We build welding lines for vehicle plants. We need a six-axis industrial robot arm on its own floor stand, which holds panels and weld tools and changes those tools itself.

1. Volume: 1,500 a year.
2. Payload 60 kg at the tool flange, counting everything bolted to it, with its centre up to 150 mm ahead of the flange and 100 mm off its axis. Reach 2.05 m from the first axis to the wrist centre.
3. The wrist centre must get to any point 1.8 m out and 0.5 to 1.5 m above the floor, on all sides. The tool stand is straight behind the robot, which must get there turning either way.
4. Speeds: 150°/s on the three main axes, 220°/s at the wrist. The wrist tilts 100° either way, and the tool rolls a full turn either way.
5. Return to a taught point within 0.2 mm.
6. Tool face to ISO 9409-1-100-6-M8. Tools need three-phase power at 12 A, eight signal cores at 2 A and 6 bar air. A tool must stay coupled if the power fails.
7. Our cabinet holds the drives and the stop circuit. It supplies 400 V motor power and 24 V, and reads the joint angles over a serial line.
8. Our floors have four M20 anchors on a 730 mm circle. Everything that stands on the floor or is fixed to the stand must lie inside a 1.7 m circle, apart from cables leading away.
9. Total mass under 700 kg.
10. Indoor use on three shifts, with dust and some weld spatter. The tool's supply lines should last five years.
11. Without power every axis stays where it is, and one person at the base can free each axis singly.
12. The maker is a machine builder with its own foundry work and gear cutting. Its largest machining centre takes pieces up to about a metre.

---

**What the shoulder has to hold up**

Gravity at full stretch settles most of this arm. I take a lower arm of 900 mm, and an upper arm whose wrist centre lies 960 mm forward of the elbow and 175 mm above it, so 976 mm away. With axis 2 set 175 mm ahead of axis 1, the reach is 175 + 900 + 976 = 2,051 mm.

The stand's height follows from the 1.8 m band. Axis 2 lies 495 mm above the robot's foot. On the floor, a point 1.8 m out and 1.5 m up would be 1.91 m from axis 2, and the arm has 1.876 m. A 445 mm pedestal lifts axis 2 to 940 mm, and the farthest point of the band is then 1.72 m away.

The payload's centre can be 285 mm ahead of axis 5 and 100 mm aside, a lever of 302 mm. At full stretch, 589 N × 2.18 m = 1,280 N m on axis 2. I estimate the moving arm at 238 kg with its centre 0.85 m out, which adds 1,980 N m. Together that is about 3,260 N m. A 24 N m motor through a 162:1 cycloidal reducer gives 3,890 N m before losses, and I rate it at 3,300, with a peak of 7,400. On estimated masses that leaves about 1%.

A spring balancer would relieve the motor. To take half the moment on a 150 mm crank it needs about 11 kN, and a strong body beside the frame, where the harness and the tool's hose have to loop. I leave it out, which keeps the margin thin.

The lower arm hangs on one side only. A fork would need a second bearing in line, on the side where the motor goes. Reducer 2 sits 50 mm right of the middle and reaches 18 mm past it, so the arm's middle plane runs through the reducer itself.

The lower arm is ductile iron, cast hollow with walls from 8 mm up, and I estimate it at 64 kg. Aluminium would save some 40 kg, or about 180 N m at the shoulder, but it would bend about 2.4 times as far, and the repeat accuracy matters more. At 1,142 mm it is too long for the machining centre. It needs a larger gantry mill, where both reducer faces and pilots are finished in one clamping, which keeps axes 2 and 3 parallel.

Axis 3 needs about 1,080 N m. A 10 N m motor and a 141:1 reducer are rated at 1,200.

**A half turn both ways**

The motor of axis 1 stands on the frame and turns with it. A gear pair of 50 and 90 teeth drives a hollow reducer, whose ratio seen from the frame is 80, so 144 in all. Peak torque is 2,900 N m. With the stretched arm at an estimated 620 kg m², it reaches 150°/s in about 0.6 s.

Stopping this axis is awkward. It needs ±180° plus some overrun, and a fixed lug can't allow more than a full turn. So a pin under the frame, 197 mm from the axis, swings a dog through 33° either way against a polyurethane buffer, and the axis stops at ±183°. Peak torque puts about 15 kN sideways on the pin. In a crash at the axis's full 175°/s the 20 mm S355 dog must take about 2.9 kJ by bending, and is replaced. Whether pin and lugs hold is still to be worked out.

The robot's own harness rises through a 55 mm tube in the middle. I would like the tool's lines there too, but they wear soonest, and to get at cables coiled in the base the robot must come off its pedestal. The tool's lines therefore lie in an energy chain on its side, 32 links of 50 mm, on a tray round the base. A tow bar on a swivel moves it along. From there a hose runs up the arm, and a spring-loaded carriage with 590 mm of travel takes up its slack. Its two springs push with about 32 to 97 N together.

**Three drives through one wrist**

Motors in the wrist would be the simple way. Two of them weigh 11 kg, and moving them from the elbow out to the wrist costs about 100 N m at axis 2, where only some 40 is left. A stronger motor 2 could carry that, but their cables would also have to wind up with axis 4, which turns 400° either way. All three wrist motors therefore sit at the elbow. Axis 4 turns the arm tube through two spur stages, 45:1. Axes 5 and 6 run through a hollow shaft and a solid one inside it, then through bevel and spur gears in the wrist.

The reducers of axes 5 and 6 come last, 33:1 and 32:1. The gears before the axis 5 reducer carry 220 / 33 = 7 N m, and their play counts only a thirty-third. Overall ratios are 99 and 64. Payload and wrist load axes 4 and 5 with about 187 N m, against ratings of 210 and 220. Axis 6 sees 59 N m against 110.

The arm housing, gear case and wrist housing are sand-cast A356, to spare the shoulder. Base, frame, arm tube and tilt housing are ductile iron; the last two hang far out too, but there I put stiffness first. The spur gears are 16MnCr5, hobbed, case-hardened and ground on bores and journals. The hood over the motors is moulded in 3 mm PC-ABS, and 1,500 a year pays for the mould. Pedestal, tray and hose brackets are laser-cut sheet steel, bent or rolled where needed. The pedestal's top is faced after welding, so that the robot's seat is flat.

Motors, the five reducers, bearings, bevel gears, chain and tool changer are bought. The changer's valve has two coils and stays where it is without power, so the tool stays locked while there is air. Each motor has a resolver and a 24 V brake. A box at the rear of the base holds a measuring board, and a brake board with six guarded buttons.

**Building and servicing it**

The base goes on an open stand. Reducer 1, the dog, the centre wheel, the frame, drive 2 and the lower arm follow. Arm housing and wrist are built on the bench and bolted on. The harness goes in, a cover shuts the base from below, and the finished robot is lowered onto the anchored pedestal. Chain, hose and changer come last. Every motor is held by four screws, and each axis has seats for a calibration gauge.

**Against the brief**

- Reach: 2,051 mm, met. Payload: to be tested. Holding 60 kg at full stretch takes 3,260 of 3,300 N m, on estimated masses before cables and hose. Equipment added to the upper arm would use that up. Motor 2 must therefore have 30 N m and still reach 4,050 rpm, with a larger drive in the cabinet: 3,300 × 30 / 24 = 4,125 N m, of which reducer 2 allows 3,700. That leaves 13%, so the changed arm must still be weighed with its cables and hose.
- The 1.8 m band and the tool stand: met by the joints, with ±180° on axis 1. On the chain's side the lower arm's hose clamp touches the chain when axis 2 leans 102° forward. The band needs about 78°, but programs must keep clear, and the cabinet must block that zone.
- Speeds: to be tested. Axis 2 at 150°/s turns its motor at 4,050 rpm, and lifting the full load at full stretch would take 8.5 kW from a 6 kW motor, so only as a short overload. The larger motor's torque at that speed, and its heating, must be worked out.
- Tilt and roll: −125° to +120°, and ±400°, met by the joints. The hose is laid out for one axis at a time, so combined moves are to be tested.
- 0.2 mm: missed if the load on axis 4 reverses, otherwise to be tested. No output has an encoder. At full reach 0.2 mm is 0.34 arcmin of axis 1, so reducer 1's lost motion must be specified too. Tooth play of 0.07 mm at axis 4's 96 mm radius is 0.22 mm at the payload's centre if the load reverses. Axis 4 must therefore end in a hollow reducer of 1 arcmin, or 0.09 mm there, which needs a new gear case and adds weight at the elbow. Closer gears would not do, as the aluminium case opens their mesh when it warms.
- Tool face: met at the flange, with six M8 on 100 mm, where the changer's adapter is bolted on. Tool supplies: met by the lines, with 2.5 mm² cores for 12 A, eight of 0.5 mm² for 2 A and an 8 × 6 hose for 6 bar. Coupling without power: met while the air lasts. The changer must also stay locked without air, which isn't shown.
- Cabinet: 400 V, 24 V and an RS-422 line, met. Has it room for motor 2's larger drive?
- Floor: anchors on 730 mm, met. The tray's farthest edge is 752 mm from the axis, a circle of 1.5 m against 1.7 m, met.
- Mass: about 605 kg of 700 by estimate, met.
- Five years of supply lines, dust and spatter: to be tested. The hose bends to about 80 mm radius at the ends of the ranges, tight for constant duty, and has no spatter cover. It needs a spatter-proof sleeve, and clamps set for the bend that its cables stand in constant flexing, which takes more room. Three shifts: not shown. The life of reducers, gears and bearings must be worked out for the welding cycle.
- Holding without power: to be tested. Axis 2's brake must hold 3,260 / 162 = 20 N m. Single release at the base: met while the cabinet still supplies 24 V, missed without it, as the buttons have no supply of their own. A 24 V battery on the stand must feed them. Freeing axis 2 or 3 lets the arm drop, so it must be propped first, and the buttons need a warning.
- One-metre machine: missed by the lower arm, which needs a larger mill. May a contract shop finish it? 1,500 a year: to be tested against the maker's capacity.

The model that follows has none of these changes yet. They hold up its release, and so does the lower arm until a mill is found for it.

design.py (build123d, millimetres) builds the pieces and their assembly, and ends with product, the parts list, where each made piece names the folder of its shop programs. Its other words: bodies: what moves as one, the first standing still; joins: how the copies of a body hold; joints: a tree, each at 0 in the pose drawn; stops: copies that meet at the end of a range; loops: pins that close a linkage; couples: gears, screws, belts and cables; followers: pushed along until they touch; springs: their two ends; order: each copy with the way it comes from, and how far; show: about six seconds of the product at work; stands: false if it is held, hung or bolted down; mounted: what a wall, door or bench holds; pushed: stays until it is moved on; yearly: how many are made in a year; spec: the ratings, loads, sizes and flows of such a product; drives: what moves each axis; tools: tool points with their payload; harnesses: wires and cables with their ends, holds and runs, cut to length; tolerances: datums, sizes and fits that matter, by piece. Part 1 of 6:

FILE: design.py
"""Six-axis industrial robot, 60 kg at 2.05 m, on its pedestal, with hose package and tool changer.

Each link has its own frame: X forward, Y to the robot's left, Z up, as in the calibration pose.
"""
from collections import namedtuple
from functools import cache
from math import acos, atan2, cos, degrees, dist, hypot, pi, radians, sin, tan

from build123d import *


X, Y, Z = Vector(1, 0, 0), Vector(0, 1, 0), Vector(0, 0, 1)
Holes = namedtuple("Holes", "at into d depth kind fine", defaults=["drill", None])  # kind: drill, tap, ream, sink, spot (with the drill's point) or gauge (the same, reamed); fine: a fine thread's pitch
Turned = namedtuple("Turned", "outside inside grooves bore_grooves", defaults=[(), (), ()])  # steps (diameter, length); grooves (diameter, from, width)
SplitRing = namedtuple("SplitRing", "bore outside thick")
Gear = namedtuple("Gear", "module teeth start width")
Key = namedtuple("Key", "shaft wide high in_shaft in_hub length")
Bearing = namedtuple("Bearing", "bore outside width")
Bevel = namedtuple("Bevel", "module teeth face recess front hub back key")  # front, back: the hub's faces, from the apex
Motor = namedtuple("Motor", "side length flange pilot pilot_length pcd screw shaft key thread")  # thread: size and depth in the shaft's end, DIN 332 D
Reducer = namedtuple("Reducer", "flange flange_t body body_length nose nose_length out face pilot pcd screw angles out_pcd out_screw")


def polar(radius, angle, about=(0, 0)):
    return about[0] + radius * cos(radians(angle)), about[1] + radius * sin(radians(angle))


def heading(a, b):
    return degrees(atan2(b[1] - a[1], b[0] - a[0]))


def spaced(count, first=0):
    return [first + 360 * k / count for k in range(count)]


def ring(pcd, angles, about=(0, 0)):
    return [polar(pcd / 2, angle, about) for angle in angles]


def at_x(x, spots):
    return [Vector(x, y, z) for y, z in spots]


def at_y(y, spots):
    return [Vector(x, y, z) for x, z in spots]


def at_z(z, spots):
    return [Vector(x, y, z) for x, y in spots]


def centres(a, b):
    return a.module * (a.teeth + b.teeth) / 2


def tips(gear):
    return gear.module * (gear.teeth + 2)


def thinning(gear):
    """How much thinner the teeth are hobbed: the backlash, and room for what the quench does to them."""
    return round(gear.module * (BACKLASH + QUENCH * gear.teeth * tan(radians(20))), 2)


def length_of(turned):
    return sum(length for _, length in turned.outside)


def pitch_of(holes):
    return holes.fine or PITCH[holes.d]


def clip_grooves(circlip, faces):
    """Grooves beside the faces (z, way) of the hubs that they hold; a hub lies toward way."""
    width = circlip.thick + 0.1
    return [(circlip.bore, z - width * (way > 0), width) for z, way in faces]


# Axes
SHOULDER = (175, 495)
LOWER_ARM, ELBOW_RISE, UPPER_ARM, FLANGE_REACH = 900, 175, 960, 135
POSE = (-21, 34, -52, -126, -70, -50)
RANGES = ((-180, 180), (-90, 150), (-180, 75), (-400, 400), (-125, 120), (-400, 400))
SPEEDS = (175, 175, 175, 250, 250, 360)
PAYLOAD = 60

# Shop standards
PITCH = {3: 0.5, 4: 0.7, 5: 0.8, 6: 1, 8: 1.25, 10: 1.5, 12: 1.75, 16: 2}
CLEAR = {3: 3.4, 4: 4.5, 5: 5.5, 6: 6.6, 8: 9, 10: 11, 12: 13.5, 16: 17.5}
HEAD = {3: (5.5, 2.5), 4: (7, 3), 5: (8.5, 4), 6: (10, 5), 8: (13, 6), 10: (16, 8), 12: (18, 10), 16: (24, 14)}  # ISO 4762 head and key
SUNK_HEAD, SMALL_KEY = 2.24, {5: 3, 6: 4, 8: 5}  # ISO 10642 head, in diameters; its key, and that of ISO 7380
BUTTON_HEAD = {5: 9.5, 6: 10.5}
PRESS, K5, PLAY, LEAD_IN, DRAFT = 0.03, 0.01, 0.06, 0.5, 2  # K5: how tight a ball bearing's seats are
BACKLASH, BEVEL_BACKLASH = 0.03, 0.03  # of each spur gear, in modules; of each lapped bevel gear, in mm
QUENCH = 0.0015  # the most that hardening swells a gear and puts it out of round, as a share of its radius
O_RING_LEAD = (2, 30)  # length and angle of the lead-in where a motor's O-ring enters
FINE, GASKET, GASKET_FITTED = 1.5, 1, 0.8
SPIGOT_CORD, SPIGOT_REBATE = 2, (2.8, 1.5)  # an O-ring round a spigot, and the width and depth of its room
SLOPE, DRILL_POINT = tan(radians(DRAFT)), 0.3

# Keys to DIN 6885, bearings and lip seals
KEY_32, KEY_24, KEY_14 = Key(32, 10, 8, 5, 3.3, 32), Key(24, 8, 7, 4, 3.3, 25), Key(14, 5, 5, 3, 2.3, 20)
KEY_17, KEY_15, MITRE_KEY = Key(17, 5, 5, 3, 2.3, 25), Key(15, 5, 5, 3, 2.3, 18), Key(15, 5, 5, 3, 2.3, 12)
KEY_25, KEY_12 = Key(25, 6, 4, 2.5, 1.8, 20), Key(12, 4, 4, 2.5, 1.8, 14)  # the hollow shaft 5 takes a low key, DIN 6885-3
KEY_END = 2
TUBE_REAR_BEARING, TUBE_FRONT_BEARING, TUBE_SEAL = Bearing(80, 110, 20), Bearing(90, 125, 23), Bearing(100, 125, 12)
COUNTER_BEARING, SHAFT_5_BEARING = Bearing(17, 40, 12), Bearing(25, 47, 12)
PILOT_BEARING, SHAFT_5_SEAL, SHAFT_6_SEAL = Bearing(12, 21, 5), Bearing(28, 42, 7), Bearing(12, 18, 5)
CROSS_BEARING, IDLER_BEARING, SPINDLE_BEARING = Bearing(15, 35, 11), Bearing(15, 35, 14), Bearing(15, 28, 7)
TILT_BEARING, TILT_SEAL = Bearing(65, 85, 10), Bearing(65, 80, 8)

# Circlips, and shim rings to DIN 988 that are chosen at assembly to set the arm tube's preload and each bevel gear's distance.
# A bevel gear that a circlip holds lies between two packs of 0.5 to 1.5, which together make 2
CLIP_12, CLIP_15, CLIP_25 = SplitRing(11.5, 15.1, 1), SplitRing(14.3, 18.7, 1), SplitRing(24.3, 27.8, 1.2)
BORE_CLIP, SHIM, SHIM_OUTSIDE = SplitRing(30.5, 37, 1.5), 1, {12: 18, 15: 21, 25: 35, 80: 100}
CIRCLIP_GROOVE = (BORE_CLIP.outside, BORE_CLIP.thick + 0.1)

# Servo motors
LARGE_MOTOR = Motor(176, 262, 18, 130, 4, 200, 12, 58, KEY_32, (12, 28))
MAIN_MOTOR = Motor(130, 275, 15, 110, 11, 145, 8, 46, KEY_24, (8, 19))
WRIST_MOTOR = Motor(100, 157, 12, 50, 14, 115, 8, 41, KEY_14, (5, 12.5))
# A pinion slides onto its motor's shaft by hand; an end screw clamps it against the shaft's shoulder
SLIP, COLLAR, COLLAR_PROUD, END_GAP = 0.02, 6, 1, 1  # the bore's play; the shoulder over the shaft's diameter and beyond the pilot; the gap under the washer
MOTOR_LID, SOCKET_BACK, SOCKET_ASIDE, SOCKET_ROW, SOCKET_HEIGHT = 14, 40, -24, (-18, 10), 2
MOTOR_EYE = Holes([Vector(MAIN_MOTOR.side / 2 + 4, 0, -20)], -X, 8, 10)  # for a lifting eye
REDUCER_1 = Reducer(360, 25, 290, 60, 300, 12, 250, 41, 198, 336, 10, spaced(24, 7.5), 224, 12)
REDUCER_2 = Reducer(325, 35, 284, 68, 282, 23, 245, 62, 100, 304, 12, spaced(16, 11.25), 200, 16)
REDUCER_3 = Reducer(222, 20, 182, 48, 180, 16, 160, 40, 70, 202, 10, spaced(16, 11.25)[1:-1], 132, 12)
REDUCER_5 = Reducer(133, 10, 113, 19, 110, 14, 94, 24, 94, 123, 5, spaced(16, 11.25), 72, 8)
RATIO_1, RATIO_2, RATIO_3, RATIO_5, RATIO_6 = 81, 162, 141, 33, 32
SPIGOT = 5

# Pedestal and cable tray
PEDESTAL_HEIGHT, PEDESTAL_FLATS, PEDESTAL_WALL, PEDESTAL_TOP = 445, 580, 8, 22
PEDESTAL_NOTCH = (85, 85)
PEDESTAL_HOLE = 340
FOOT = dict(width=150, up=165, out=120, thick=12)
TRAY_LUG = dict(width=70, up=60, out=140, thick=6)
ANCHOR_OUT, LUG_ANGLES, LUG_HOLES = 75, (0, 90, 270), [(118, -17), (118, 17)]
TRAY_RADIUS, TRAY_HOLE, TRAY_THICK, TRAY_SIDE, TRAY_BACK, TRAY_GAP = 625, 268, 5, 445, -330, 140
WALL_HEIGHT, WALL_THICK = 100, 3
INNER_WALL, OUTER_WALL = (318, -138, 138), (672, -138, 4)  # radius, from, to
WALL_CENTRE, WALL_RIM = (-52, -48), 9  # the outer wall stands off centre, so that the trough widens toward the rear
TRAY_BLANKS = [(520, 120), (470, 120), (480, -180), (430, -180), (325, 285), (-205, 320)]  # spare holes, each shut by a flush screw
PEG, PEGS_AT = Bearing(CLEAR[6], 24, 24), ring(904, (22, 115))  # they keep the chain from bulging where there is no outer wall
JUNCTION_AT, JUNCTION_SIZE = (412, -110), (145, 400, 410)
JUNCTION_GLANDS, GLAND_OUT, FLOOR_RADIUS = [(125, z) for z in (60, 110, 160, 210)], 10, 675

# The valve that locks and unlocks the tool changer; it has two coils, so the tool stays locked when the power fails
VALVE_AT, VALVE_BODY, VALVE_PILOT, VALVE_COIL, VALVE_SCREWS = (45, 160), (60, 27, 18), 12, 26, [(-8, -9), (8, -9)]
VALVE_OUTLETS, VALVE_SUPPLY, VALVE_EXHAUSTS, VALVE_PLUGS, VALVE_MOUTHS = [(-9.5, 25), (9.5, 25)], (0, -25), (-16, 16), [(-55, 27), (55, 27)], 30
VALVE_GLANDS = [(20, 60), (72, 280), (72, 40)]  # on the junction box, for its air and its two coils

# The energy chain of axis 1 lies on its side: back along the outer wall, through a bend, and forward round the base to the tow bar.
# It is laid out for the stops of the axis, at 183 degrees either way. At the left one its bend has rolled up to the fixed end, and its inner run
# passes behind the connector box; at the right one all of it lies along the outer wall. At both its end stays 30 short of the plugs.
CHAIN_LINKS, CHAIN_PITCH, CHAIN_THICK, CHAIN_HIGH = 32, 50, 36, 100
CHAIN_OUTER, CHAIN_INNER, CHAIN_START = 647, 416, -7  # the radii of its two runs, and the angle of its fixed end
CHAIN_STOPS = (39, 7.5)  # how far a link bends to its right and to its left: radii of 75 and 380, so the inner run is a stiff arch when it is pushed
CHAIN_CHEEK, CHAIN_PIN, CHAIN_PLAY, CHAIN_BAR, CHAIN_WINDOW = 4, 12, 0.2, 24, 26
CHAIN_END, CHAIN_GRIP = 55, 40  # the length of an end bracket, and where it grips the cables

# Base
BASE_SEAT, BASE_BACK, BASE_CEILING, BOLT_FLOOR = 135, -300, 108, 30
BASE_PROFILE = [(0, 0), (256, 0), (248, 118, 34), (190, 130, 4), (186, BASE_SEAT), (0, BASE_SEAT)]
BASE_ROOM = [(0, -30), (184, -30), (186, 22, 3), (244, 24, 4), (239, BASE_CEILING - 2, 26), (140, BASE_CEILING, 4), (138, 165), (0, 165)]
TUNNEL_HALF, TUNNEL_TOP, TUNNEL_FRONT, TUNNEL_WALL = 132, 188, -218, 13
FOOT_ANGLES, BOLT_POCKET = (0, 110, 250), (202, 42)
FOOT_BOLTS = [polar(226, angle + side) for angle in FOOT_ANGLES for side in (-5, 5)]
FOOT_DOWELS, FOOT_DRAINS, DRAIN_MOUTH = ring(480, (55, 305)), ring(480, FOOT_ANGLES), 25
DOWEL_SLOT = 3  # the second dowel only clocks the base, and has this much room toward the first
BASE_COVER, COVER_REBATE, BASE_COVER_SCREWS = (412, 3), (416, 7), ring(394, spaced(8, 22.5))  # it lies with its screws above the foot's face
BOX_MIDDLE, BOX_SIZE, BOX_DEPTH, BOX_WALL, BOX_POST, BOX_CORNER = 98, (250, 172), 72, 6, 17, 14
BOX_SCREWS = [(side * 110, up * 71) for side in (-1, 1) for up in (-1, 1)]
BOX_RIBS = [(side * (BOX_SIZE[0] / 2 - 2.5), up) for side in (-1, 1) for up in (48, 64)]
POWER_SOCKET, POWER_CUTOUT, POWER_PLUG, SIGNAL_PLUG = (74, -18), (36, 86), 88, 76  # the plugs' reach from the panel
POWER_SCREWS = [(POWER_SOCKET[0] + side * 16, POWER_SOCKET[1] + up * 51.5) for side in (-1, 1) for up in (-1, 1)]
SIGNAL_SOCKET, USER_SOCKET = (28, -48), (28, -8)
BRAKE_BOARD, BRAKE_BOARD_AT = (130, 50), (-27, 49)
MEASURING_BOARD, MEASURING_BOARD_AT = (104, 90), (-42, -27)
BOARD_THICK, BOARD_INSET, STANDOFF = 1.6, 4.5, 10
BUTTONS, SWITCH_HEIGHT, BUTTON_GAP = [(16 * k - 40, 14) for k in range(6)], 4.3, 1.2
BATTERY_AT, BOX_EARTH = (106, 0), Vector(72, 66, BOX_DEPTH - 20)
GUARD, GUARD_SLOT, GUARD_SCREWS = (126, 28, 8), (95, 15), [(-55, 0), (55, 0)]
BASE_RIB, RIB_THICK = [(-80, 66, 6), (30, 66, 6), (30, 125), (-80, 125)], 14  # it faces the tunnel's mouth
RIB_FACE, RIB_BRACKET, RIB_EARTH = -188, (0, 80), (-60, 82)
RANGE_STOP_HOLES, RANGE_STOP_LEVEL = ring(416, (25, 90, 270, 335)), 128  # for the stops that a user may add to narrow axis 1
BASE_BRACKET, BASE_BRACKET_AT = dict(width=40, up=100, out=28, thick=3), (-283, -100)

# The stop of axis 1: the frame's pin swings a dog against the buffer on one of two lugs, 3 degrees past each end of the range.
# Two springs bring the dog back to the middle. In a crash it is the piece that bends, and is then replaced
DOG_AT, DOG_SEAT, DOG_THICK, DOG_SWING = (-265, 0), 191, 20, 33
DOG_HUB, DOG_NOSE, DOG_LEVER = (0, 0, 20), (88, 0, 12), 42
DOG_LUG, DOG_BUFFER = 40, Bearing(36, 48, DOG_THICK)  # the lug as cast; it is milled to the buffer's bore
DOG_PIVOT, PIVOT_SUNK = dict(shoulder=(16, 40), thread=(12, 18), head=(24, 11), key=8), 18.5  # the dog's play allows for the plate's tolerance
DOG_ANCHOR, ANCHOR_PIN, ANCHOR_SUNK, ANCHOR_NECK = (34, 0), (4, 25), 13, 6  # grooved pins with a neck for the springs' hooks
DOG_SPRING, DOG_SPRING_WIRE, DOG_SPRING_FREE, DOG_SPRING_COILS = 10, 0.9, 35, 20

# Frame
FRAME_FOOT, FRAME_TOP, MOTOR_1_SEAT, GEAR_1_LEVEL = BASE_SEAT + REDUCER_1.face, 292, 305, 250
FRAME_RIGHT, FRAME_LEFT, ARCH_SEAT, FRAME_PAD = -50, 52, 44, 122
FRAME_PROFILE = [(0, FRAME_FOOT), (157, FRAME_FOOT), (155, 204, 10), (124, 218, 25), (112, FRAME_TOP - 4, 22), (0, FRAME_TOP)]
FRAME_DISC = [(0, FRAME_RIGHT), (180, FRAME_RIGHT), (182, 0), (181, 12, 6), (157, 14, 5), (152, 44, 18), (112, 48, 4), (110, FRAME_LEFT), (0, FRAME_LEFT)]
FRAME_NECK = [(200, -10, 146, 70), (245, 20, 182, 66), (290, 40, 246, 54), (340, 40, 286, 46), (400, 26, 322, 40)]  # z, back, front, half width
FRAME_HOLLOW = [(108, 226, 8), (150, 246, 30), (215, 300, 30), (240, 390), (110, 390), (76, 302, 10), (108, 290, 8)]
PINION_1, CENTRE_WHEEL = Gear(2, 50, 0, 22), Gear(2, 90, 0, 22)
MOTOR_1_AT = (-centres(PINION_1, CENTRE_WHEEL), 0)
SLEEVE, SLEEVE_PILOT, SLEEVE_BORE, SLEEVE_SCREWS = 112, 80, 70, ring(96, spaced(6))
PINION_1_BLANK, PINION_WASHER = Turned([(tips(PINION_1), 22), (45, 21)], [(32, 8), (KEY_24.shaft + K5 + SLIP, 35)]), Bearing(9, 28, 3)
CENTRE_WHEEL_BLANK = Turned([(tips(CENTRE_WHEEL), 22)], [(SLEEVE_PILOT, 10), (150, 12)])
CABLE_TUBE_BORE, CABLE_TUBE_SCREWS = 65, ring(78, spaced(4, 45))
CABLE_TUBE = Turned([(89, 5), (CABLE_TUBE_BORE - PLAY, 217)], [(55, 222)], [(61.8, start, 2.65) for start in (20, 210)])
DOG_BUFFER_GRIP, DAMPER_GRIP = 1, 0.5  # how far the bores of the soft sleeves are under their seats
FRAME_DAMPERS, DAMPER = [(-47, 384), (197, 247)], Bearing(24, 36, 19)
# The stop pin stands in a bored pocket, which takes the blow; a set screw in its groove only keeps it from falling
INDEX_PIN_AT, INDEX_PIN_SEAT, INDEX_PIN_OUT, PIN_POCKET, PIN_BOSS = (FRAME_DAMPERS[1][0], 0), 222, 28, (30, 36), 50
INDEX_PIN = Turned([(PIN_POCKET[0] - PLAY / 2, PIN_POCKET[1] + INDEX_PIN_OUT)], (), [(26, 6.5, 9)])
DAMPER_POCKET, DAMPER_COLLAR = 6, 3  # the pocket takes the blow, and the collar its tilt
DAMPER_RELIEF = 0.3  # the post bears on its collar alone
DAMPER_POST = Turned([(DAMPER.bore - PLAY, DAMPER_POCKET - DAMPER_RELIEF), (DAMPER.outside, DAMPER_COLLAR), (DAMPER.bore, DAMPER.width)], [(CLEAR[10], 15 - DAMPER_RELIEF), (17, 13)])
ARCH_SCREWS, FRAME_PAD_AT = ring(340, (0, 45, 135, 180), SHOULDER), (-18, 272)
FRAME_PLUGS = ring(216, (95, 265), SHOULDER)
FILLER_1, DRAIN_1 = Vector(-45, 60, FRAME_TOP - 2), Vector(*polar(FRAME_PROFILE[1][0], 120), FRAME_FOOT + 13)  # oil ports of axis 1
DRAIN_2 = Vector(118, 68, 236)  # at the bottom of the neck's hollow
FRAME_SIGHTS, SIGHT_FACE, FRAME_EYE = ring(284, (90, 270)), 202, Vector(*polar(122, 86), 242)

# Lower arm: z, half width, inner face, floor of the hollow, outer face
ARM_ROWS = [(15, 126, -116, -141, -208), (77, 128, -116, -141, -210), (139, 127, -114, -135, -212), (201, 125, -100, -114, -214), (263, 122, -90, -99, -216),
            (325, 119, -91, -99, -218), (387, 116, -98, -106, -220), (449, 113, -107, -115, -222), (511, 110, -114, -122, -224), (573, 107, -116, -124, -225),
            (635, 104, -117, -126, -226), (697, 100, -128, -140, -227), (759, 98, -148, -169, -228), (821, 95, -157, -182, -229), (883, 93, -158, -182, -230)]
ARM_WALL, ARM_PARTING, ARM_CORNERS = 8, -178, (0.35, 0.65)  # corner radii, as shares of the way from parting to face
Hub = namedtuple("Hub", "z face floor rim nose radius groove slot way")
SHOULDER_HUB = Hub(0, FRAME_RIGHT - REDUCER_2.face, -137, -194, -212, 140, (82, 118), (132, 42), 1)
ELBOW_HUB = Hub(LOWER_ARM, -150, -178, -214, -233, 102, (51, 81), (100, 36), -1)
HUB_ANGLES, HUB_SINK = (67.5, 90, 112.5, *(180 + 22.5 * k for k in range(9))), 7
ARM_WINDOWS, ARM_WINDOW = (448, 638), (58, 82, 25)
ARM_LUGS = [(59, 222, 48, 46, -54), (38, 750, 36, 40, -113)]  # x, z, width, height, top
LUG_FOOT = (-76, -120, 27, 9)  # the shoulder's lugs spread into the arm: from, to, and how far along x and z
ARM_FIELD = (52, 30, 5, (40, 312), -88)  # the raised field of the foundry's mark: width, height, corner, middle, top
ARM_PADS = [(142, -216), (490, -227), (801, -233)]
ARM_RIDGE = (104, 10, 718, -129)  # width, height, z, top
BRACKET_HOLES, BRACKET_REACH, USER_CLIP_X, STRAP_SCREWS = (-11, 11), 15, -38, (-12, 40)
ARM_VENTS = [Vector(x, y, z) for (z, _), x, y in zip(ARM_PADS, (USER_CLIP_X, STRAP_SCREWS[1], USER_CLIP_X), (-112, -106, -152))]

# Arm housing, gear case and hood
HOUSE_RIGHT, HOUSE_SIDE, SIDE_WALL_INNER, MOTOR_3_SEAT, BARREL = -110, -100, -84, -36, 114
WALL_BACK, WALL_FRONT, MOTOR_SEAT, PAD = 78, 95, 75, 3
AXIS_4 = (0, ELBOW_RISE)
WALL_OUTLINE = [(HOUSE_RIGHT, -118), (270, -112, 26), (270, 108, 30), (186, 132, 14), (180, 318, 46), (HOUSE_RIGHT, 318)]
SIDE_OUTLINE = [(WALL_FRONT, 0), (WALL_FRONT, 318), (-105, 306, 14), (-142, 270, 14), (-142, 90, 14), (-110, 0)]
HOOD_WALL, HOOD_EAR, HOOD_ROUND = 3, (12, 3), 12
HOOD_SLEEVE = Turned([(10, HOOD_EAR[1]), (13, 1.5)], [(CLEAR[6], HOOD_EAR[1] + 1.5)])
HOOD_CROWN = [(WALL_BACK, 182, 40, 314, 40), (-100, 168, 50, 303, 40), (-140, 112, 92, 268, 30)]  # x, left, bottom, top, corner
HOOD_LOBE = [(WALL_BACK, 266, -108, 112, 24), (-78, 256, -96, 74, 24), (-124, 226, 5, 62, 22)]
HOOD_SCREWS = [(189, 262), (189, 150), (273, 75), (273, -72), (60, -115), (-40, 321), (110, 321)]
HOOD_SCALLOPS = [*((WALL_BACK - HOOD_EAR[1], *spot, 10) for spot in HOOD_SCREWS),  # x, y, z, radius: behind the screws, on the edge and across the top
                 (15, 191, 295, 24), (-55, 186, 291, 24), (10, 50, 707, 400), (-65, 50, 702, 400)]
HARNESS_HOLE, HARNESS_BORE, USER_OUTLET = (178, 86), 36, (200, -86)
MOTOR_RING, MOTOR_3_RING = 72, 136  # the motors' seats, through which their heat goes into the housing
EDGE_HOLES = [Vector(87, 185, 175), Vector(87, 183, 238)]
FILLER_3, DRAIN_3 = at_y(-62.2, [polar(BARREL, 200)])[0], Vector(WALL_FRONT, -62.2, -66)  # oil ports of axis 3
SADDLE_SCREWS = [(-95, 185), (-95, 275), (45, 275)]
HOUSE_DAMPER, CASE_DAMPER = (78, 150), (165, 37)
CASE_FRONT, NOSE_END, CASE_SCREW_SEAT = 204, 290, 130
CASE_ROWS = [(WALL_FRONT, -110, 166, 120, -46, 310, 60), (152, -108, 160, 116, -43, 306, 60), (190, -107, 128, 104, 18, 292, 64),
             (CASE_FRONT, -98, 108, 94, 32, 280, 68)]  # x, right, left, left at the bottom, bottom, top, corner
CASE_NOSE = [(0, 195), (99, 195), (97, 228, 40), (83, 268, 40), (82, NOSE_END), (0, NOSE_END)]
CASE_SCREWS = [(-89, 283), (20, 301), (132, 258), (142, 185), (100, -10), (-48, -20), (-93.5, 96)]
CASE_DOWELS = [(-50, 288), (128, 85)]
CASE_HOLLOWS = [(88, 222, 34), (94, 140, 32), (66, 92, 28)]
CASE_PLUGS, CASE_CLIP = [(58, 54)], (-30, 50)
CASE_FILLER, CASE_DRAIN = Vector(135, 159, 222), Vector(120, 19, -46)

# Gears of axes 4, 5 and 6 in the gear case
MOTOR_PINION, LONG_PINION = Gear(1.5, 20, 8, 26), Gear(1.5, 30, 8, 40)
COUNTER_WHEEL, COUNTER_PINION, TUBE_WHEEL = Gear(1.5, 120, 17, 12), Gear(1.5, 17, 65, 35), Gear(1.5, 128, 0, 28)
WHEEL_5, WHEEL_6 = Gear(1.5, 90, 0, 12), Gear(1.5, 40, 0, 12)
PINION_X, WHEEL_5_X, TUBE_WHEEL_X, TUBE_START, REAR_BEARING_X, FRONT_BEARING_X, TUBE_SEAL_X = 98, 126, 150, 172, 186, 252, 277
ROOM_SHALLOW, ROOM_DEEP, COUNTER_SEAT = 143, 182, 183
COUNTER_ANGLE, MOTOR_ANGLES = -80, (35, 38.5, 135)
COUNTER_AT = polar(centres(COUNTER_PINION, TUBE_WHEEL), COUNTER_ANGLE, AXIS_4)
MOTOR_STAGES = [(MOTOR_PINION, COUNTER_WHEEL), (LONG_PINION, WHEEL_5), (MOTOR_PINION, WHEEL_6)]
MOTORS_AT = [polar(centres(*stage), angle, about) for stage, angle, about in zip(MOTOR_STAGES, MOTOR_ANGLES, (COUNTER_AT, AXIS_4, AXIS_4))]
MOTOR_PINION_BLANK, LONG_PINION_BLANK = (Turned([(24, gear.start), (tips(gear), gear.width)], [(KEY_14.shaft + K5 + SLIP, 27), (19.5, gear.width - 19)])
                                         for gear in (MOTOR_PINION, LONG_PINION))
COUNTER_WHEEL_BLANK = Turned([(24, 2), (32, 15), (tips(COUNTER_WHEEL), 12)], [(17, 29)])
# The counter shaft runs on fixed centres in the two dowelled castings. It is hobbed in four classes, as drawn and with teeth up to 0.15 thicker;
# on a rolling gauge each tube wheel gets the class that leaves 0.02 to 0.07 of play at its tight spot
COUNTER_SHAFT = Turned([(17 + K5, 41), (21, 24), (tips(COUNTER_PINION), 35), (17 - K5, 12)])  # the front journal is pushed by hand into its bearing, which sits in a blind bore
TUBE_WHEEL_BLANK = Turned([(tips(TUBE_WHEEL), 28), (90, 8 - SHIM)], [(160, 10), (42, 12), (80, 14 - SHIM)])
WHEEL_5_BLANK = Turned([(tips(WHEEL_5), 12), (38, 16)], [(25, 28)])
WHEEL_6_BLANK = Turned([(tips(WHEEL_6), 12), (22, 9)], [(22, 3), (12, 18)])
WHEEL_5_SPACER = Turned([(30, 18)], [(25.2, 18)])
SHAFT_5_HUBS, SHAFT_6_HUBS = [(6, 1), (636, -1)], [(3, 1), (681.5, -1)]  # where each gear's outer face lies, and which way the gear
SHAFT_5_BORES = [(PILOT_BEARING.outside - K5, PILOT_BEARING.width), (SHAFT_6_SEAL.outside, SHAFT_6_SEAL.width + 1)]
# The keyed spur wheels of the wrist's shafts slide on by hand; the bearing seats behind them are tight
SHAFT_5 = Turned([(25 - SLIP, 52), (25 + K5, 12), (SHAFT_5_SEAL.bore, 12), (30, 500), (SHAFT_5_SEAL.bore, 12), (25 + K5, 53)],
                 [*SHAFT_5_BORES, (16, 619), *SHAFT_5_BORES[::-1]], clip_grooves(CLIP_25, SHAFT_5_HUBS))
SHAFT_6 = Turned([(12 - SLIP, 21), (12 + K5, 15), (14, 613), (12 + K5, 35.5)], (), clip_grooves(CLIP_12, SHAFT_6_HUBS))
COUNTER_KEYS, SHAFT_5_KEYS, SHAFT_6_KEYS = [(KEY_17, 12, 1)], [(KEY_25, 11, 1), (KEY_25, 630, -1)], [(KEY_12, *hub) for hub in SHAFT_6_HUBS]
CASE_CORD, CASE_GROOVE, CASE_LOBES = 2.5, (3.25, 1.9), [(78, 214, 47), (88, 142, 47)]

# Arm tube
TUBE_END, TUBE_FLANGE, TUBE_PILOT = 720, (150, 15), (114, 4)
TUBE_SPINDLE = [(80 - PLAY, 14), (80 + PRESS, 22), (86, 42), (90 + PRESS, 25), (100, 17)]
TUBE_BODY = [(80, 292), (78, 345, 40), (72, 380, 14), (55, 390, 10), (50, 692, 6), (56, 698), (56, 705)]
TUBE_ROOT = 3  # the radius between spindle and bell
TUBE_BORE = [(20, 200, 6), (31, 215, 6), (34, 302, 8), (67, 320, 8), (64, 366, 10), (46, 382, 10), (42, 682, 10), (20, 695, 4)]
TUBE_BOSSES, TUBE_BOSS = ring(138, spaced(4)), [(0, 306), (15, 307, 8), (14, 383, 8), (0, 384)]  # along the bell
TUBE_WHEEL_SCREWS, WRIST_SCREWS, WRIST_DOWEL = ring(64, spaced(8)), ring(132, spaced(8, 22.5)), ring(132, [180])

# Wrist: y, front radius, back, half height at the back, corner
WRIST_BACK, CHEEK, FORK_GAP, FORK_DEPTH = TUBE_END - UPPER_ARM, 95, 38, -103
WRIST_ROWS = [(40, 83, WRIST_BACK, 77, 10), (77, 83, WRIST_BACK, 68, 30), (CHEEK, 80, -220, 56, 42)]
WRIST_NECK, WRIST_RECESS = 78, (-162, 92, 60, 62)  # radius at the back; x, length, width and floor of the recesses above and below
SCOOP, SCOOP_START = 66, 78
COVER_THICK, COVER_GRIP, COVER_FIELD = 8, 3, (66, -178, 32)  # the raised keyhole: its radius, and the centre and radius of its tail's end
COVER_SCREWS = [*ring(147, (0, 50, 100, 260, 310)), *((x, side * z) for x, z in ((-78, 64), (-140, 55), (-203, 38)) for side in (1, -1))]
WRIST_PLUGS, WRIST_PLUG_SEAT = [(-142, 0)], 60

# Inside the wrist everything runs fast and light, one to one; the reducers stand last, at axes 5 and 6
BEVEL_ROOM = (70, 94, -125)
CROSS_PINION, IDLER, CHEEK_WHEEL = Gear(1.5, 40, 0, 9), Gear(1.5, 70, 9, 9), Gear(1.5, 40, 14, 9)
IDLER_X = -centres(IDLER, CHEEK_WHEEL)
CROSS_X = IDLER_X - centres(IDLER, CROSS_PINION)
CHEEK_POCKET = [(0, 0, 67.5), (IDLER_X, 0, 56.5), (CROSS_X, 0, 45.5)]
CHEEK_FLOOR, CHEEK_GEARS, CROSS_SEAT, TRUNNION_SEAT, TILT_BEARING_Y, REDUCER_5_SEAT, OUTPUT_5_SEAT = 69, 84, 47, 32, 47, 58, 28
BEVEL_5 = Bevel(2, 30, 10, 36, 39 + SHIM, 44, 75 - SHIM, KEY_25), Bevel(2, 30, 10, 0, 25, 28, CROSS_SEAT - SHIM, KEY_15)
BEVEL_6 = Bevel(1.5, 26, 8, 0, 15.5 + SHIM, 26, 33, KEY_12), Bevel(1.5, 26, 8, 20, 25, 28, CROSS_SEAT - SHIM, KEY_15)
MITRE = Bevel(1.5, 26, 8, 0, 15.5 + SHIM, 28, TRUNNION_SEAT - SHIM, MITRE_KEY)
CROSS_SHAFT, CROSS_SPACER, END_WASHER = Turned([(tips(CROSS_PINION), 9), (21, 1), (15 + K5, 57.5)]), Turned([(21, 14)], [(15.2, 14)]), Bearing(5.5, 18, 2)
CROSS_KEYS, CARTRIDGE_BORE, CARTRIDGE_SCREWS = [(KEY_15, length_of(CROSS_SHAFT), -1)], 66, ring(77, spaced(4, 45))
CARTRIDGE = Turned([(CARTRIDGE_BORE - PLAY / 2, CHEEK_FLOOR - CROSS_SEAT), (88, 6), (44, 8)], [(35 - K5, 11), (31, length_of(CROSS_SPACER)), (35 - K5, 11)])
IDLER_BLANK = Turned([(46, 9), (tips(IDLER), 9), (46, 1.5)], [(31, 2), (35 - K5, 17.5)], (), [(CIRCLIP_GROOVE[0], 16, CIRCLIP_GROOVE[1])])
IDLER_PIN_HUBS, SPINDLE_HUBS, INPUT_5_HUBS = [(42, -1)], [(3, 1), (78.5, -1)], [(33, -1)]
IDLER_PIN = Turned([(16 + PRESS, 20), (22, 8), (15 + K5, 17)], (), clip_grooves(CLIP_15, IDLER_PIN_HUBS))
CHEEK_WHEEL_BLANK = Turned([(22, 1), (26, 13), (tips(CHEEK_WHEEL), 9)], [(15, 21), (30, 2)])
TRUNNION = Turned([(62, 0.75), (65, 14.25), (65 + K5, 10), (70, 13)], [(28 - K5, 7), (25, 24), (28 - K5, 7)])  # its first step takes an O-ring
SPINDLE = Turned([(15 + K5, 26.5), (18, 24), (15 + K5, 7), (15 - SLIP, 24)], (), clip_grooves(CLIP_15, SPINDLE_HUBS))
SPINDLE_START = MITRE.front - SHIM - SPINDLE_HUBS[0][0]
SPINDLE_KEYS = [(key, *hub) for key, hub in zip((MITRE_KEY, KEY_15), SPINDLE_HUBS)]
TRUNNION_SCREWS, TILT_SCREWS = ring(54, (45, 90, 135, 225, 270, 315)), ring(REDUCER_5.out_pcd, spaced(9, 20)[1:-1])

# Tilt housing and tool flange, ISO 9409-1-100-6-M8
TILT_HALF, TILT_DRUM, TILT_HEAD, TILT_FACE, TILT_ROOM = 35, 66, (118, 88), 100, 44
GEARBOX_6 = dict(snout=(38, 67), neck=(56, 46), body=(82, 8), flange=6, nose=(84, 15), out=62, face=16)  # the snout holds the input's bearing
GEARBOX_6_SCREWS, FLANGE_SCREWS, FLANGE_DOWEL = ring(104, spaced(8, 22.5)), ring(48, spaced(8)), ring(48, [22.5])
TILT_PLUG = at_y(-8, [polar(TILT_DRUM, 125)])[0]
INPUT_6_HUBS = [(MITRE.front - SHIM - TILT_FACE, 1)]
TOOL_RECESS = (63, 6)
TOOL_FLANGE = Turned([(125, 22)], [(86, 3), (30, 13), TOOL_RECESS])
TOOL_CIRCLE, ADAPTER_TURN = 100, 240  # the adapter is so turned that the hose lies unwound with the wrist at zero
TOOL_SCREWS, TOOL_DOWEL, ADAPTER_DOWEL = ring(TOOL_CIRCLE, spaced(6, 30)), ring(TOOL_CIRCLE, [0]), ring(TOOL_CIRCLE, [-ADAPTER_TURN])
ADAPTER_THICK, ADAPTER_REACH, CHANGER_SCREWS = 20, 265, ring(92, (0, 60, 180, 240))
CENTRING_RING = Turned([(TOOL_RECESS[0] - PLAY / 2, 31.8)], [(52, 31.8)])  # through the adapter, into the recesses of flange and changer
CHANGER, CHANGER_FLAT, PISTON_PORTS = (122, 42), 56, [(-10, 76, 16), (10, 76, 16)]
MODULE_WIDTH, MODULE_FOOT, MODULE_ENDS, POWER_MODULE = 76, 3, (-122, 104), (56, 64, 28)
POWER_PORT, SIGNAL_PORT, AIR_PORT = (-146, 22, -11), (-184, 20, 22), (76, 48, 22)

# Hose package
CLAMP_BORE, CLAMP_HEIGHT, CLAMP_HOLES, GUIDE_HEIGHT = 48, 60, [(0, -32), (0, 32)], 80
SHEET = 8
POST_X, POST_Y, POST_WIDTH, POST_ENDS, POST_PAD = 400, 52, 44, (236, 570), (90, 44)
# The first hose clamp is a swivel. The tow bar is bolted under its sleeve and to the chain's end, and the cables pass through its middle.
# Turning left, the frame draws the bar on its stop; turning right, the bar swings out into the chain's bend and trails, so that only the swivel passes over the plugs.
SWIVEL_AT, SWIVEL_LEVEL = (POST_X + SHEET + CLAMP_HEIGHT, POST_Y), 285
SWIVEL_SLEEVE, SWIVEL_SCREWS = Turned([(96, 14), (80 - PLAY, 40.2), (90, 5)], [(CLAMP_BORE, 59.2)]), ring(78, spaced(4, 45))
TOW_LEVEL, TOW_FOOT, TOW_LEG, TOW_ARM = SWIVEL_LEVEL - 34.1, 38, (19, CHAIN_END), 34  # its top and its lower end; the leg's edges along the chain's end; the arm's width
TOW_LAG, TOW_TOE, TOW_SWING = 14, 3, 210  # the chain's last pivot behind the frame's front, the end's toe-in, and the bar's swing from stop to stop
# The last clamp stands on the adapter's end, so that it passes beside the wrist at every angle of axis 6
ADAPTER_END, CLAMP_PLATE, CLAMP_PLATE_SCREWS, CLAMP_FORWARD = ADAPTER_REACH - CLAMP_HEIGHT - SHEET, (44, 90), (-10, 10), 10
ARCH_INNER, ARCH_OUTER, ARCH_FRONT, ARCH_BAND = 154, 212, POST_X - SHOULDER[0], dict(width=36, thick=3, start=-15, end=120)
ARCH_OUTLINE = [(-ARCH_OUTER, -22, 5), (ARCH_FRONT, -22), (ARCH_FRONT, 75), (ARCH_FRONT - 85, ARCH_OUTER, 170), (-ARCH_OUTER, ARCH_OUTER, 70)]
STRAP_CLAMP, STRAP_LEAN, STRAP_TILT = 234, -16, -55  # the tilt leads the hose's slack beside the lower arm, out of its sweep
RAIL_AT, RAIL_PITCH, RAIL_LENGTH, RAIL_SECTION = (470, 10, 310), 8.5, 840, (80, 30, 3, 14)  # width, height, wall, middle web
RAIL_SCREWS = [(-200 - 120 * k, 0) for k in range(4)]
BLOCK, ROD, ROD_GAP, ROD_HEIGHT, ROD_SEAT = (30, 80, 40), 12, 36, 19, 15
CARRIAGE, CARRIAGE_X, CARRIAGE_STROKE, CARRIAGE_CLAMP = (120, 80, 60), -730, 590, 40
SPRING_BORE, CARRIAGE_POCKET = 28, 70  # the closed springs lie in these pockets
CARRIAGE_TAIL, TAIL_RECESS = 15, (24, 4)  # the tail spreads the bushes, and reaches over the rear buffer; its recess's diameter and height
SPRING, SPRING_WIRE, SPRING_FREE, SPRING_COILS = 25, 1.5, 1000, 72
SLIDE_BUSH, STOP_BUFFER = Bearing(ROD, 14, 10), Bearing(CLEAR[6], 20, 8)
CARRIAGE_STOPS = [(CARRIAGE_X + stroke + side * (CARRIAGE[0] + STOP_BUFFER.outside) / 2, 0) for stroke, side in ((0, -1), (CARRIAGE_STROKE, 1))]
SADDLE_TAB, SADDLE_CLAMP = -222, (-290, 58, -18)  # y; x, z, lean

# Wiring
MAIN_BUNDLE, ARM_BUNDLE, USER_CABLE = 33, 24, 8
MOTOR_AMPS, BRAKE_AMPS = (6, 10, 6, 3, 3, 3), (0.6, 0.8, 0.6, 0.4, 0.4, 0.4)
MOTOR_WIRES, MOTOR_CABLES = (1.5, 2.5, 1.5, 0.5, 0.5, 0.5), {0.5: 6.2, 1.5: 8.5, 2.5: 10.1}  # mm2, and the diameter of a cable of four
BRAKE_NETS, SIGNAL_NETS = [f"BRAKE{axis}" for axis in range(1, 7)], ["+24V", "GND", "RX+", "RX-", "TX+", "TX-"]
PLUG_EXITS = {3: 180, 4: -30, 5: 210, 6: -25}


def resolver_nets(axis):
    bank = "A" if axis <= 3 else "B"
    return [f"EXC{bank}+", f"EXC{bank}-", f"SIN{axis}", "REF", f"COS{axis}", "REF", f"PTC{axis}", "GND"]


def hub_spots(hub, reducer):
    return ring(hub.way * reducer.out_pcd, HUB_ANGLES, (0, hub.z))


def case_spots(reducer, about=(0, 0)):
    return ring(reducer.pcd, reducer.angles, about)


def motor_spots(motor, about=(0, 0)):
    return ring(motor.pcd, spaced(4, 45), about)


def board_spots(size, about=(0, 0)):
    return [(about[0] + a * (size[0] / 2 - BOARD_INSET), about[1] + b * (size[1] / 2 - BOARD_INSET)) for a in (-1, 1) for b in (-1, 1)]


def oil_port(name, at, into, depth, thread=15):
    """The thread of a taper plug, and the way on to the oil room."""
    return {name: Holes([at], into.normalized(), 12, thread, "tap", FINE), f"{name}_way": Holes([at], into.normalized(), 8, depth)}


def gauge_seat(at, into):
    """Each axis has one in either link; they lie in one plane through the axis at its zero, where the two pins of the calibration gauge enter them."""
    return Holes([Vector(at)], into, 6, 10, "gauge")


def dog_lugs():
    """Where the dog's flank bears, at either end of its swing."""
    across = DOG_SWING + degrees(acos((DOG_HUB[2] - DOG_NOSE[2]) / DOG_NOSE[0]))
    return [polar(DOG_LEVER, side * (across - 90), polar(DOG_HUB[2] + DOG_BUFFER.outside / 2, side * across, DOG_AT)) for side in (1, -1)]


def damper_holes(y, spots):
    return dict(damper_pockets=Holes(at_y(y, spots), Y, DAMPER.bore, DAMPER_POCKET, "sink"), dampers=Holes(at_y(y + DAMPER_POCKET, spots), Y, 10, 18, "tap"))


# Holes, by piece and by the side that they are made from
BOARD_SPOTS = board_spots(BRAKE_BOARD, BRAKE_BOARD_AT) + board_spots(MEASURING_BOARD, MEASURING_BOARD_AT)
BUTTON_SPOTS = [(BRAKE_BOARD_AT[0] + u, BRAKE_BOARD_AT[1] + v) for u, v in BUTTONS]
WRIST_MOTOR_SPOTS = [spot for about in MOTORS_AT for spot in motor_spots(WRIST_MOTOR, about)]
GUARD_AT = (BRAKE_BOARD_AT[0], BUTTON_SPOTS[0][1])
GAUGE_1, GAUGE_2 = -60, X.rotate(Axis.Y, 22.5)
PEDESTAL_HOLES = dict(bolts=Holes(at_z(0, FOOT_BOLTS), -Z, 16, PEDESTAL_TOP, "tap"), dowels=Holes(at_z(0, FOOT_DOWELS), -Z, 12, 15, "ream"))
BASE_HOLES = dict(
    bolts=Holes(at_z(0, FOOT_BOLTS), Z, CLEAR[16], BOLT_FLOOR + 2),
    dowel=Holes(at_z(0, FOOT_DOWELS[:1]), Z, 12, 13, "ream"),
    cover=Holes(at_z(COVER_REBATE[1], BASE_COVER_SCREWS), Z, 5, 10, "tap"),
    anchors=Holes(at_z(DOG_SEAT + DOG_THICK, dog_lugs()), -Z, ANCHOR_PIN[0], ANCHOR_SUNK + 1, "spot"),
    drains=Holes(at_z(0, FOOT_DRAINS), Z, CLEAR[6], BOLT_FLOOR + 2),
    rib=Holes(at_x(RIB_FACE, [RIB_EARTH, *((RIB_BRACKET[0] + y, RIB_BRACKET[1]) for y in BRACKET_HOLES)]), X, 6, RIB_THICK, "tap"),
    pivot_seat=Holes(at_z(DOG_SEAT, [DOG_AT]), -Z, DOG_PIVOT["shoulder"][0], PIVOT_SUNK, "sink"),
    pivot=Holes(at_z(DOG_SEAT - PIVOT_SUNK, [DOG_AT]), -Z, DOG_PIVOT["thread"][0], 21, "tap"),
    bracket=Holes(at_z(TUNNEL_TOP, [(BASE_BRACKET_AT[0], BASE_BRACKET_AT[1] + y) for y in BRACKET_HOLES]), -Z, 6, 9, "tap"),
    stop_seats=Holes(at_z(RANGE_STOP_LEVEL, RANGE_STOP_HOLES), -Z, 14, 3, "sink"),
    stops=Holes(at_z(RANGE_STOP_LEVEL - 3, RANGE_STOP_HOLES), -Z, 12, 12, "tap"),
    gauge=gauge_seat((*polar(205, GAUGE_1), RANGE_STOP_LEVEL), -Z),
    seats=Holes(at_z(BOLT_FLOOR + 2, FOOT_BOLTS), -Z, 32, 2, "sink"),
    reducer=Holes(at_z(BASE_SEAT, case_spots(REDUCER_1)), -Z, 10, 29, "tap"),
    box=Holes(at_x(BASE_BACK, [(y, z + BOX_MIDDLE) for y, z in BOX_SCREWS]), X, 6, 14, "tap"))
BOX_HOLES = dict(
    screws=Holes(at_z(BOX_DEPTH, BOX_SCREWS), -Z, 11, BOX_DEPTH - 20, "sink"),
    shanks=Holes(at_z(0, BOX_SCREWS), Z, CLEAR[6], 20),
    power=Holes(at_z(BOX_DEPTH, POWER_SCREWS), -Z, 4, BOX_WALL, "tap"),
    sockets=Holes(at_z(BOX_DEPTH, [SIGNAL_SOCKET, USER_SOCKET]), -Z, 16, BOX_WALL, "tap", FINE),
    boards=Holes(at_z(BOX_DEPTH, BOARD_SPOTS), -Z, 3, BOX_WALL, "tap"),
    guard=Holes(at_z(BOX_DEPTH, [(GUARD_AT[0] + u, GUARD_AT[1] + v) for u, v in GUARD_SCREWS]), -Z, 4, BOX_WALL, "tap"),
    earth=Holes([BOX_EARTH], Z, 6, 12, "tap"),
    buttons=Holes(at_z(BOX_DEPTH, BUTTON_SPOTS), -Z, 10, BOX_WALL))

FRAME_HOLES = dict(
    foot=Holes(at_z(FRAME_FOOT, ring(REDUCER_1.out_pcd, spaced(12, 15))), Z, 12, 22, "tap"),
    sights=Holes(at_z(FRAME_FOOT, FRAME_SIGHTS), Z, CLEAR[6], 40),
    sight_faces=Holes(at_z(SIGHT_FACE + 24, FRAME_SIGHTS), -Z, 24, 24, "spot"),
    eye=Holes([FRAME_EYE], -Vector(FRAME_EYE.X, FRAME_EYE.Y).normalized(), 12, 15, "tap"),
    arch_pilots=Holes(at_y(FRAME_RIGHT - 3, ARCH_SCREWS), Y, 6.8, 78),
    damper_pilots=Holes(at_y(FRAME_RIGHT, FRAME_DAMPERS), Y, CLEAR[6], PIN_BOSS / 2 - FRAME_RIGHT),
    pin=Holes(at_y(PIN_BOSS / 2, FRAME_DAMPERS[1:]), -Y, 8, 11, "tap"),
    motor_1=Holes(at_z(MOTOR_1_SEAT, motor_spots(MAIN_MOTOR, MOTOR_1_AT)), -Z, 8, 19, "tap"),
    reducer=Holes(at_y(FRAME_RIGHT, case_spots(REDUCER_2, SHOULDER)), Y, 12, 24, "tap"),
    **damper_holes(FRAME_RIGHT, FRAME_DAMPERS),
    right_pad=Holes(at_y(-FRAME_PAD, [(FRAME_PAD_AT[0] + x, FRAME_PAD_AT[1]) for x in BRACKET_HOLES]), Y, 6, 11, "tap"),
    motor_2=Holes(at_y(FRAME_LEFT, motor_spots(LARGE_MOTOR, SHOULDER)), -Y, 12, 20, "tap"),
    arch=Holes(at_y(ARCH_SEAT, ARCH_SCREWS), -Y, 8, 17, "tap"),
    plugs=Holes(at_y(FRAME_LEFT, FRAME_PLUGS), -Y, 12, 30, "tap", FINE),
    filler=Holes([FILLER_1], -Z, 12, 15, "tap", FINE),
    **oil_port("drain", DRAIN_1, -Vector(DRAIN_1.X, DRAIN_1.Y), 64), **oil_port("sump", DRAIN_2, -Y, 56, 18),
    gauge_face=Holes(at_z(SIGHT_FACE + 10, [polar(144, GAUGE_1)]), -Z, 11, 10, "spot"),
    gauge_1=gauge_seat((*polar(144, GAUGE_1), SIGHT_FACE), -Z),
    gauge_2=gauge_seat(at_y(-38, [SHOULDER])[0] + GAUGE_2 * 181, -GAUGE_2),
    left_pad=Holes(at_y(FRAME_PAD, [(FRAME_PAD_AT[0] + x, FRAME_PAD_AT[1]) for x in BRACKET_HOLES]), -Y, 6, 11, "tap"))
ARM_HOLES = dict(
    shoulder=Holes(at_y(SHOULDER_HUB.face, hub_spots(SHOULDER_HUB, REDUCER_2)), -Y, CLEAR[16], 30),
    elbow=Holes(at_y(ELBOW_HUB.face, hub_spots(ELBOW_HUB, REDUCER_3)), -Y, CLEAR[12], 34),
    vents=Holes(ARM_VENTS, -Y, 6, 36),
    **{name: Holes([Vector(0, hub.nose, hub.z)], Y, 12, depth, "tap") for name, hub, depth in (("shoulder_eye", SHOULDER_HUB, 15), ("elbow_eye", ELBOW_HUB, 20))},
    gauge_2=gauge_seat(Y * -125 + GAUGE_2 * 138, -GAUGE_2), gauge_3=gauge_seat((-101, -160, LOWER_ARM), X),
    shoulder_seats=Holes(at_y(SHOULDER_HUB.floor - HUB_SINK, hub_spots(SHOULDER_HUB, REDUCER_2)), Y, 27, HUB_SINK, "sink"),
    elbow_seats=Holes(at_y(ELBOW_HUB.floor - HUB_SINK, hub_spots(ELBOW_HUB, REDUCER_3)), Y, 21, HUB_SINK, "sink"),
    **{name: Holes(at_y(y, [(x, z) for x in (*spots, USER_CLIP_X)]), Y, 6, 14, "tap")
       for name, (z, y), spots in zip(("low_pad", "strap_pad", "high_pad"), ARM_PADS, (BRACKET_HOLES, STRAP_SCREWS, BRACKET_HOLES))})
HOUSE_HOLES = dict(
    case=Holes(at_x(WALL_FRONT, CASE_SCREWS), -X, 8, 21, "tap"),
    dowels=Holes(at_x(WALL_FRONT, CASE_DOWELS), -X, 8, 21, "ream"),
    motors=Holes(at_x(MOTOR_SEAT, WRIST_MOTOR_SPOTS), X, 8, 15, "tap"),
    hood=Holes(at_x(WALL_FRONT, HOOD_SCREWS), -X, 6, WALL_FRONT - WALL_BACK, "tap"),
    outlet=Holes(at_x(WALL_FRONT, [USER_OUTLET]), -X, 16, WALL_FRONT - WALL_BACK, "tap", FINE),
    reducer=Holes(at_y(HOUSE_RIGHT, case_spots(REDUCER_3)), Y, 10, 23, "tap"),
    motor_3=Holes(at_y(MOTOR_3_SEAT, motor_spots(MAIN_MOTOR)), -Y, 8, 17, "tap"),
    **damper_holes(HOUSE_RIGHT, [HOUSE_DAMPER]),
    **oil_port("filler", FILLER_3, -Vector(FILLER_3.X, 0, FILLER_3.Z), 30), **oil_port("drain", DRAIN_3, -X, 42),
    edge=Holes(EDGE_HOLES, -Y, 8, 14, "tap"), gauge=gauge_seat((-BARREL, -98, 0), X),
    saddle=Holes(at_y(HOUSE_SIDE, SADDLE_SCREWS), Y, 8, 16, "tap"))
CASE_HOLES = dict(
    screws=Holes(at_x(WALL_FRONT, CASE_SCREWS), X, CLEAR[8], CASE_SCREW_SEAT - WALL_FRONT),
    dowels=Holes(at_x(WALL_FRONT, CASE_DOWELS), X, 8, 14, "ream"),
    heads=Holes(at_x(CASE_FRONT, CASE_SCREWS), -X, 18, CASE_FRONT - CASE_SCREW_SEAT, "sink"),
    plugs=Holes(at_x(CASE_FRONT, CASE_PLUGS), -X, 12, 15, "tap", FINE),
    oilway=Holes(at_x(CASE_FRONT, CASE_PLUGS), -X, 8, CASE_FRONT - ROOM_SHALLOW),
    clip=Holes(at_x(CASE_FRONT, [CASE_CLIP]), -X, 6, 14, "tap"),
    **oil_port("filler", CASE_FILLER, -Y, 42), drain=Holes([CASE_DRAIN], Z, 12, 17, "tap", FINE),
    gauge=gauge_seat((280, 83, ELBOW_RISE), -Y),
    **damper_holes(HOUSE_RIGHT, [CASE_DAMPER]))
TUBE_HOLES = dict(
    wheel=Holes(at_z(TUBE_START, TUBE_WHEEL_SCREWS), Z, 8, 16, "tap"),
    wrist=Holes(at_z(TUBE_END, WRIST_SCREWS), -Z, CLEAR[8], TUBE_FLANGE[1]),
    dowel=Holes(at_z(TUBE_END, WRIST_DOWEL), -Z, 8, TUBE_FLANGE[1], "ream"),
    gauge=gauge_seat((TUBE_BODY[0][0], 0, 299), -X))
WRIST_HOLES = dict(
    tube=Holes(at_x(WRIST_BACK, WRIST_SCREWS), X, 8, 18, "tap"),
    dowel=Holes(at_x(WRIST_BACK, WRIST_DOWEL), X, 8, 13, "ream"),
    reducer=Holes(at_y(REDUCER_5_SEAT, case_spots(REDUCER_5)), -Y, 5, 12, "tap"),
    gauge=gauge_seat((0, -50, WRIST_ROWS[0][1]), -Z),
    **{f"{name}_seat": Holes(at_z(side * WRIST_RECESS[3], WRIST_PLUGS), Z * -side, 24, WRIST_RECESS[3] - WRIST_PLUG_SEAT, "sink") for name, side in (("filler", 1), ("drain", -1))},
    **{name: Holes(at_z(side * WRIST_PLUG_SEAT, WRIST_PLUGS), Z * -side, 12, 14, "tap", FINE) for name, side in (("filler", 1), ("drain", -1))},
    **{f"{name}_{part}": Holes(at_y(side * y, spots), Y * -side, *size) for name, side in (("left", 1), ("right", -1)) for part, y, spots, size in (
        ("cover", CHEEK, COVER_SCREWS, (5, 12, "tap")), ("pin", CHEEK_FLOOR, [(IDLER_X, 0)], (16, 22, "ream")),
        ("cartridge", CHEEK_FLOOR, [(CROSS_X + x, z) for x, z in CARTRIDGE_SCREWS], (5, 12, "tap")))})
TILT_HOLES = dict(
    gearbox=Holes(at_x(TILT_FACE, GEARBOX_6_SCREWS), -X, 5, 15, "tap"),
    left=Holes(at_y(OUTPUT_5_SEAT, TILT_SCREWS), -Y, 8, 16, "tap"),
    right=Holes(at_y(-TRUNNION_SEAT, TRUNNION_SCREWS), Y, 5, 12, "tap"),
    plug=Holes([TILT_PLUG], -Vector(TILT_PLUG.X, 0, TILT_PLUG.Z).normalized(), 12, 14, "tap", FINE),
    gauge_5=gauge_seat((0, -28, TILT_DRUM), -Z), gauge_6=gauge_seat((94, -TILT_HEAD[0] / 2, 0), Y))
CENTRE_WHEEL_HOLES = [Holes(at_z(0, SLEEVE_SCREWS), Z, CLEAR[6], 10)]
CABLE_TUBE_HOLES = [Holes(at_z(0, CABLE_TUBE_SCREWS), Z, CLEAR[5], 5)]
TUBE_WHEEL_HOLES = [Holes(at_z(10, TUBE_WHEEL_SCREWS), Z, CLEAR[8], 12)]
CROSS_THREAD = Holes([Z * length_of(CROSS_SHAFT)], -Z, 5, 12, "tap")
CARTRIDGE_HOLES = [Holes(at_z(CHEEK_FLOOR - CROSS_SEAT + 6, CARTRIDGE_SCREWS), -Z, CLEAR[5], 6)]
TRUNNION_HOLES = [Holes(at_z(length_of(TRUNNION), TRUNNION_SCREWS), -Z, 9.5, 6, "sink"), Holes(at_z(32, TRUNNION_SCREWS), -Z, CLEAR[5], 32)]
FLANGE_GAUGE = gauge_seat((-TOOL_FLANGE.outside[0][0] / 2, 0, 11), X)
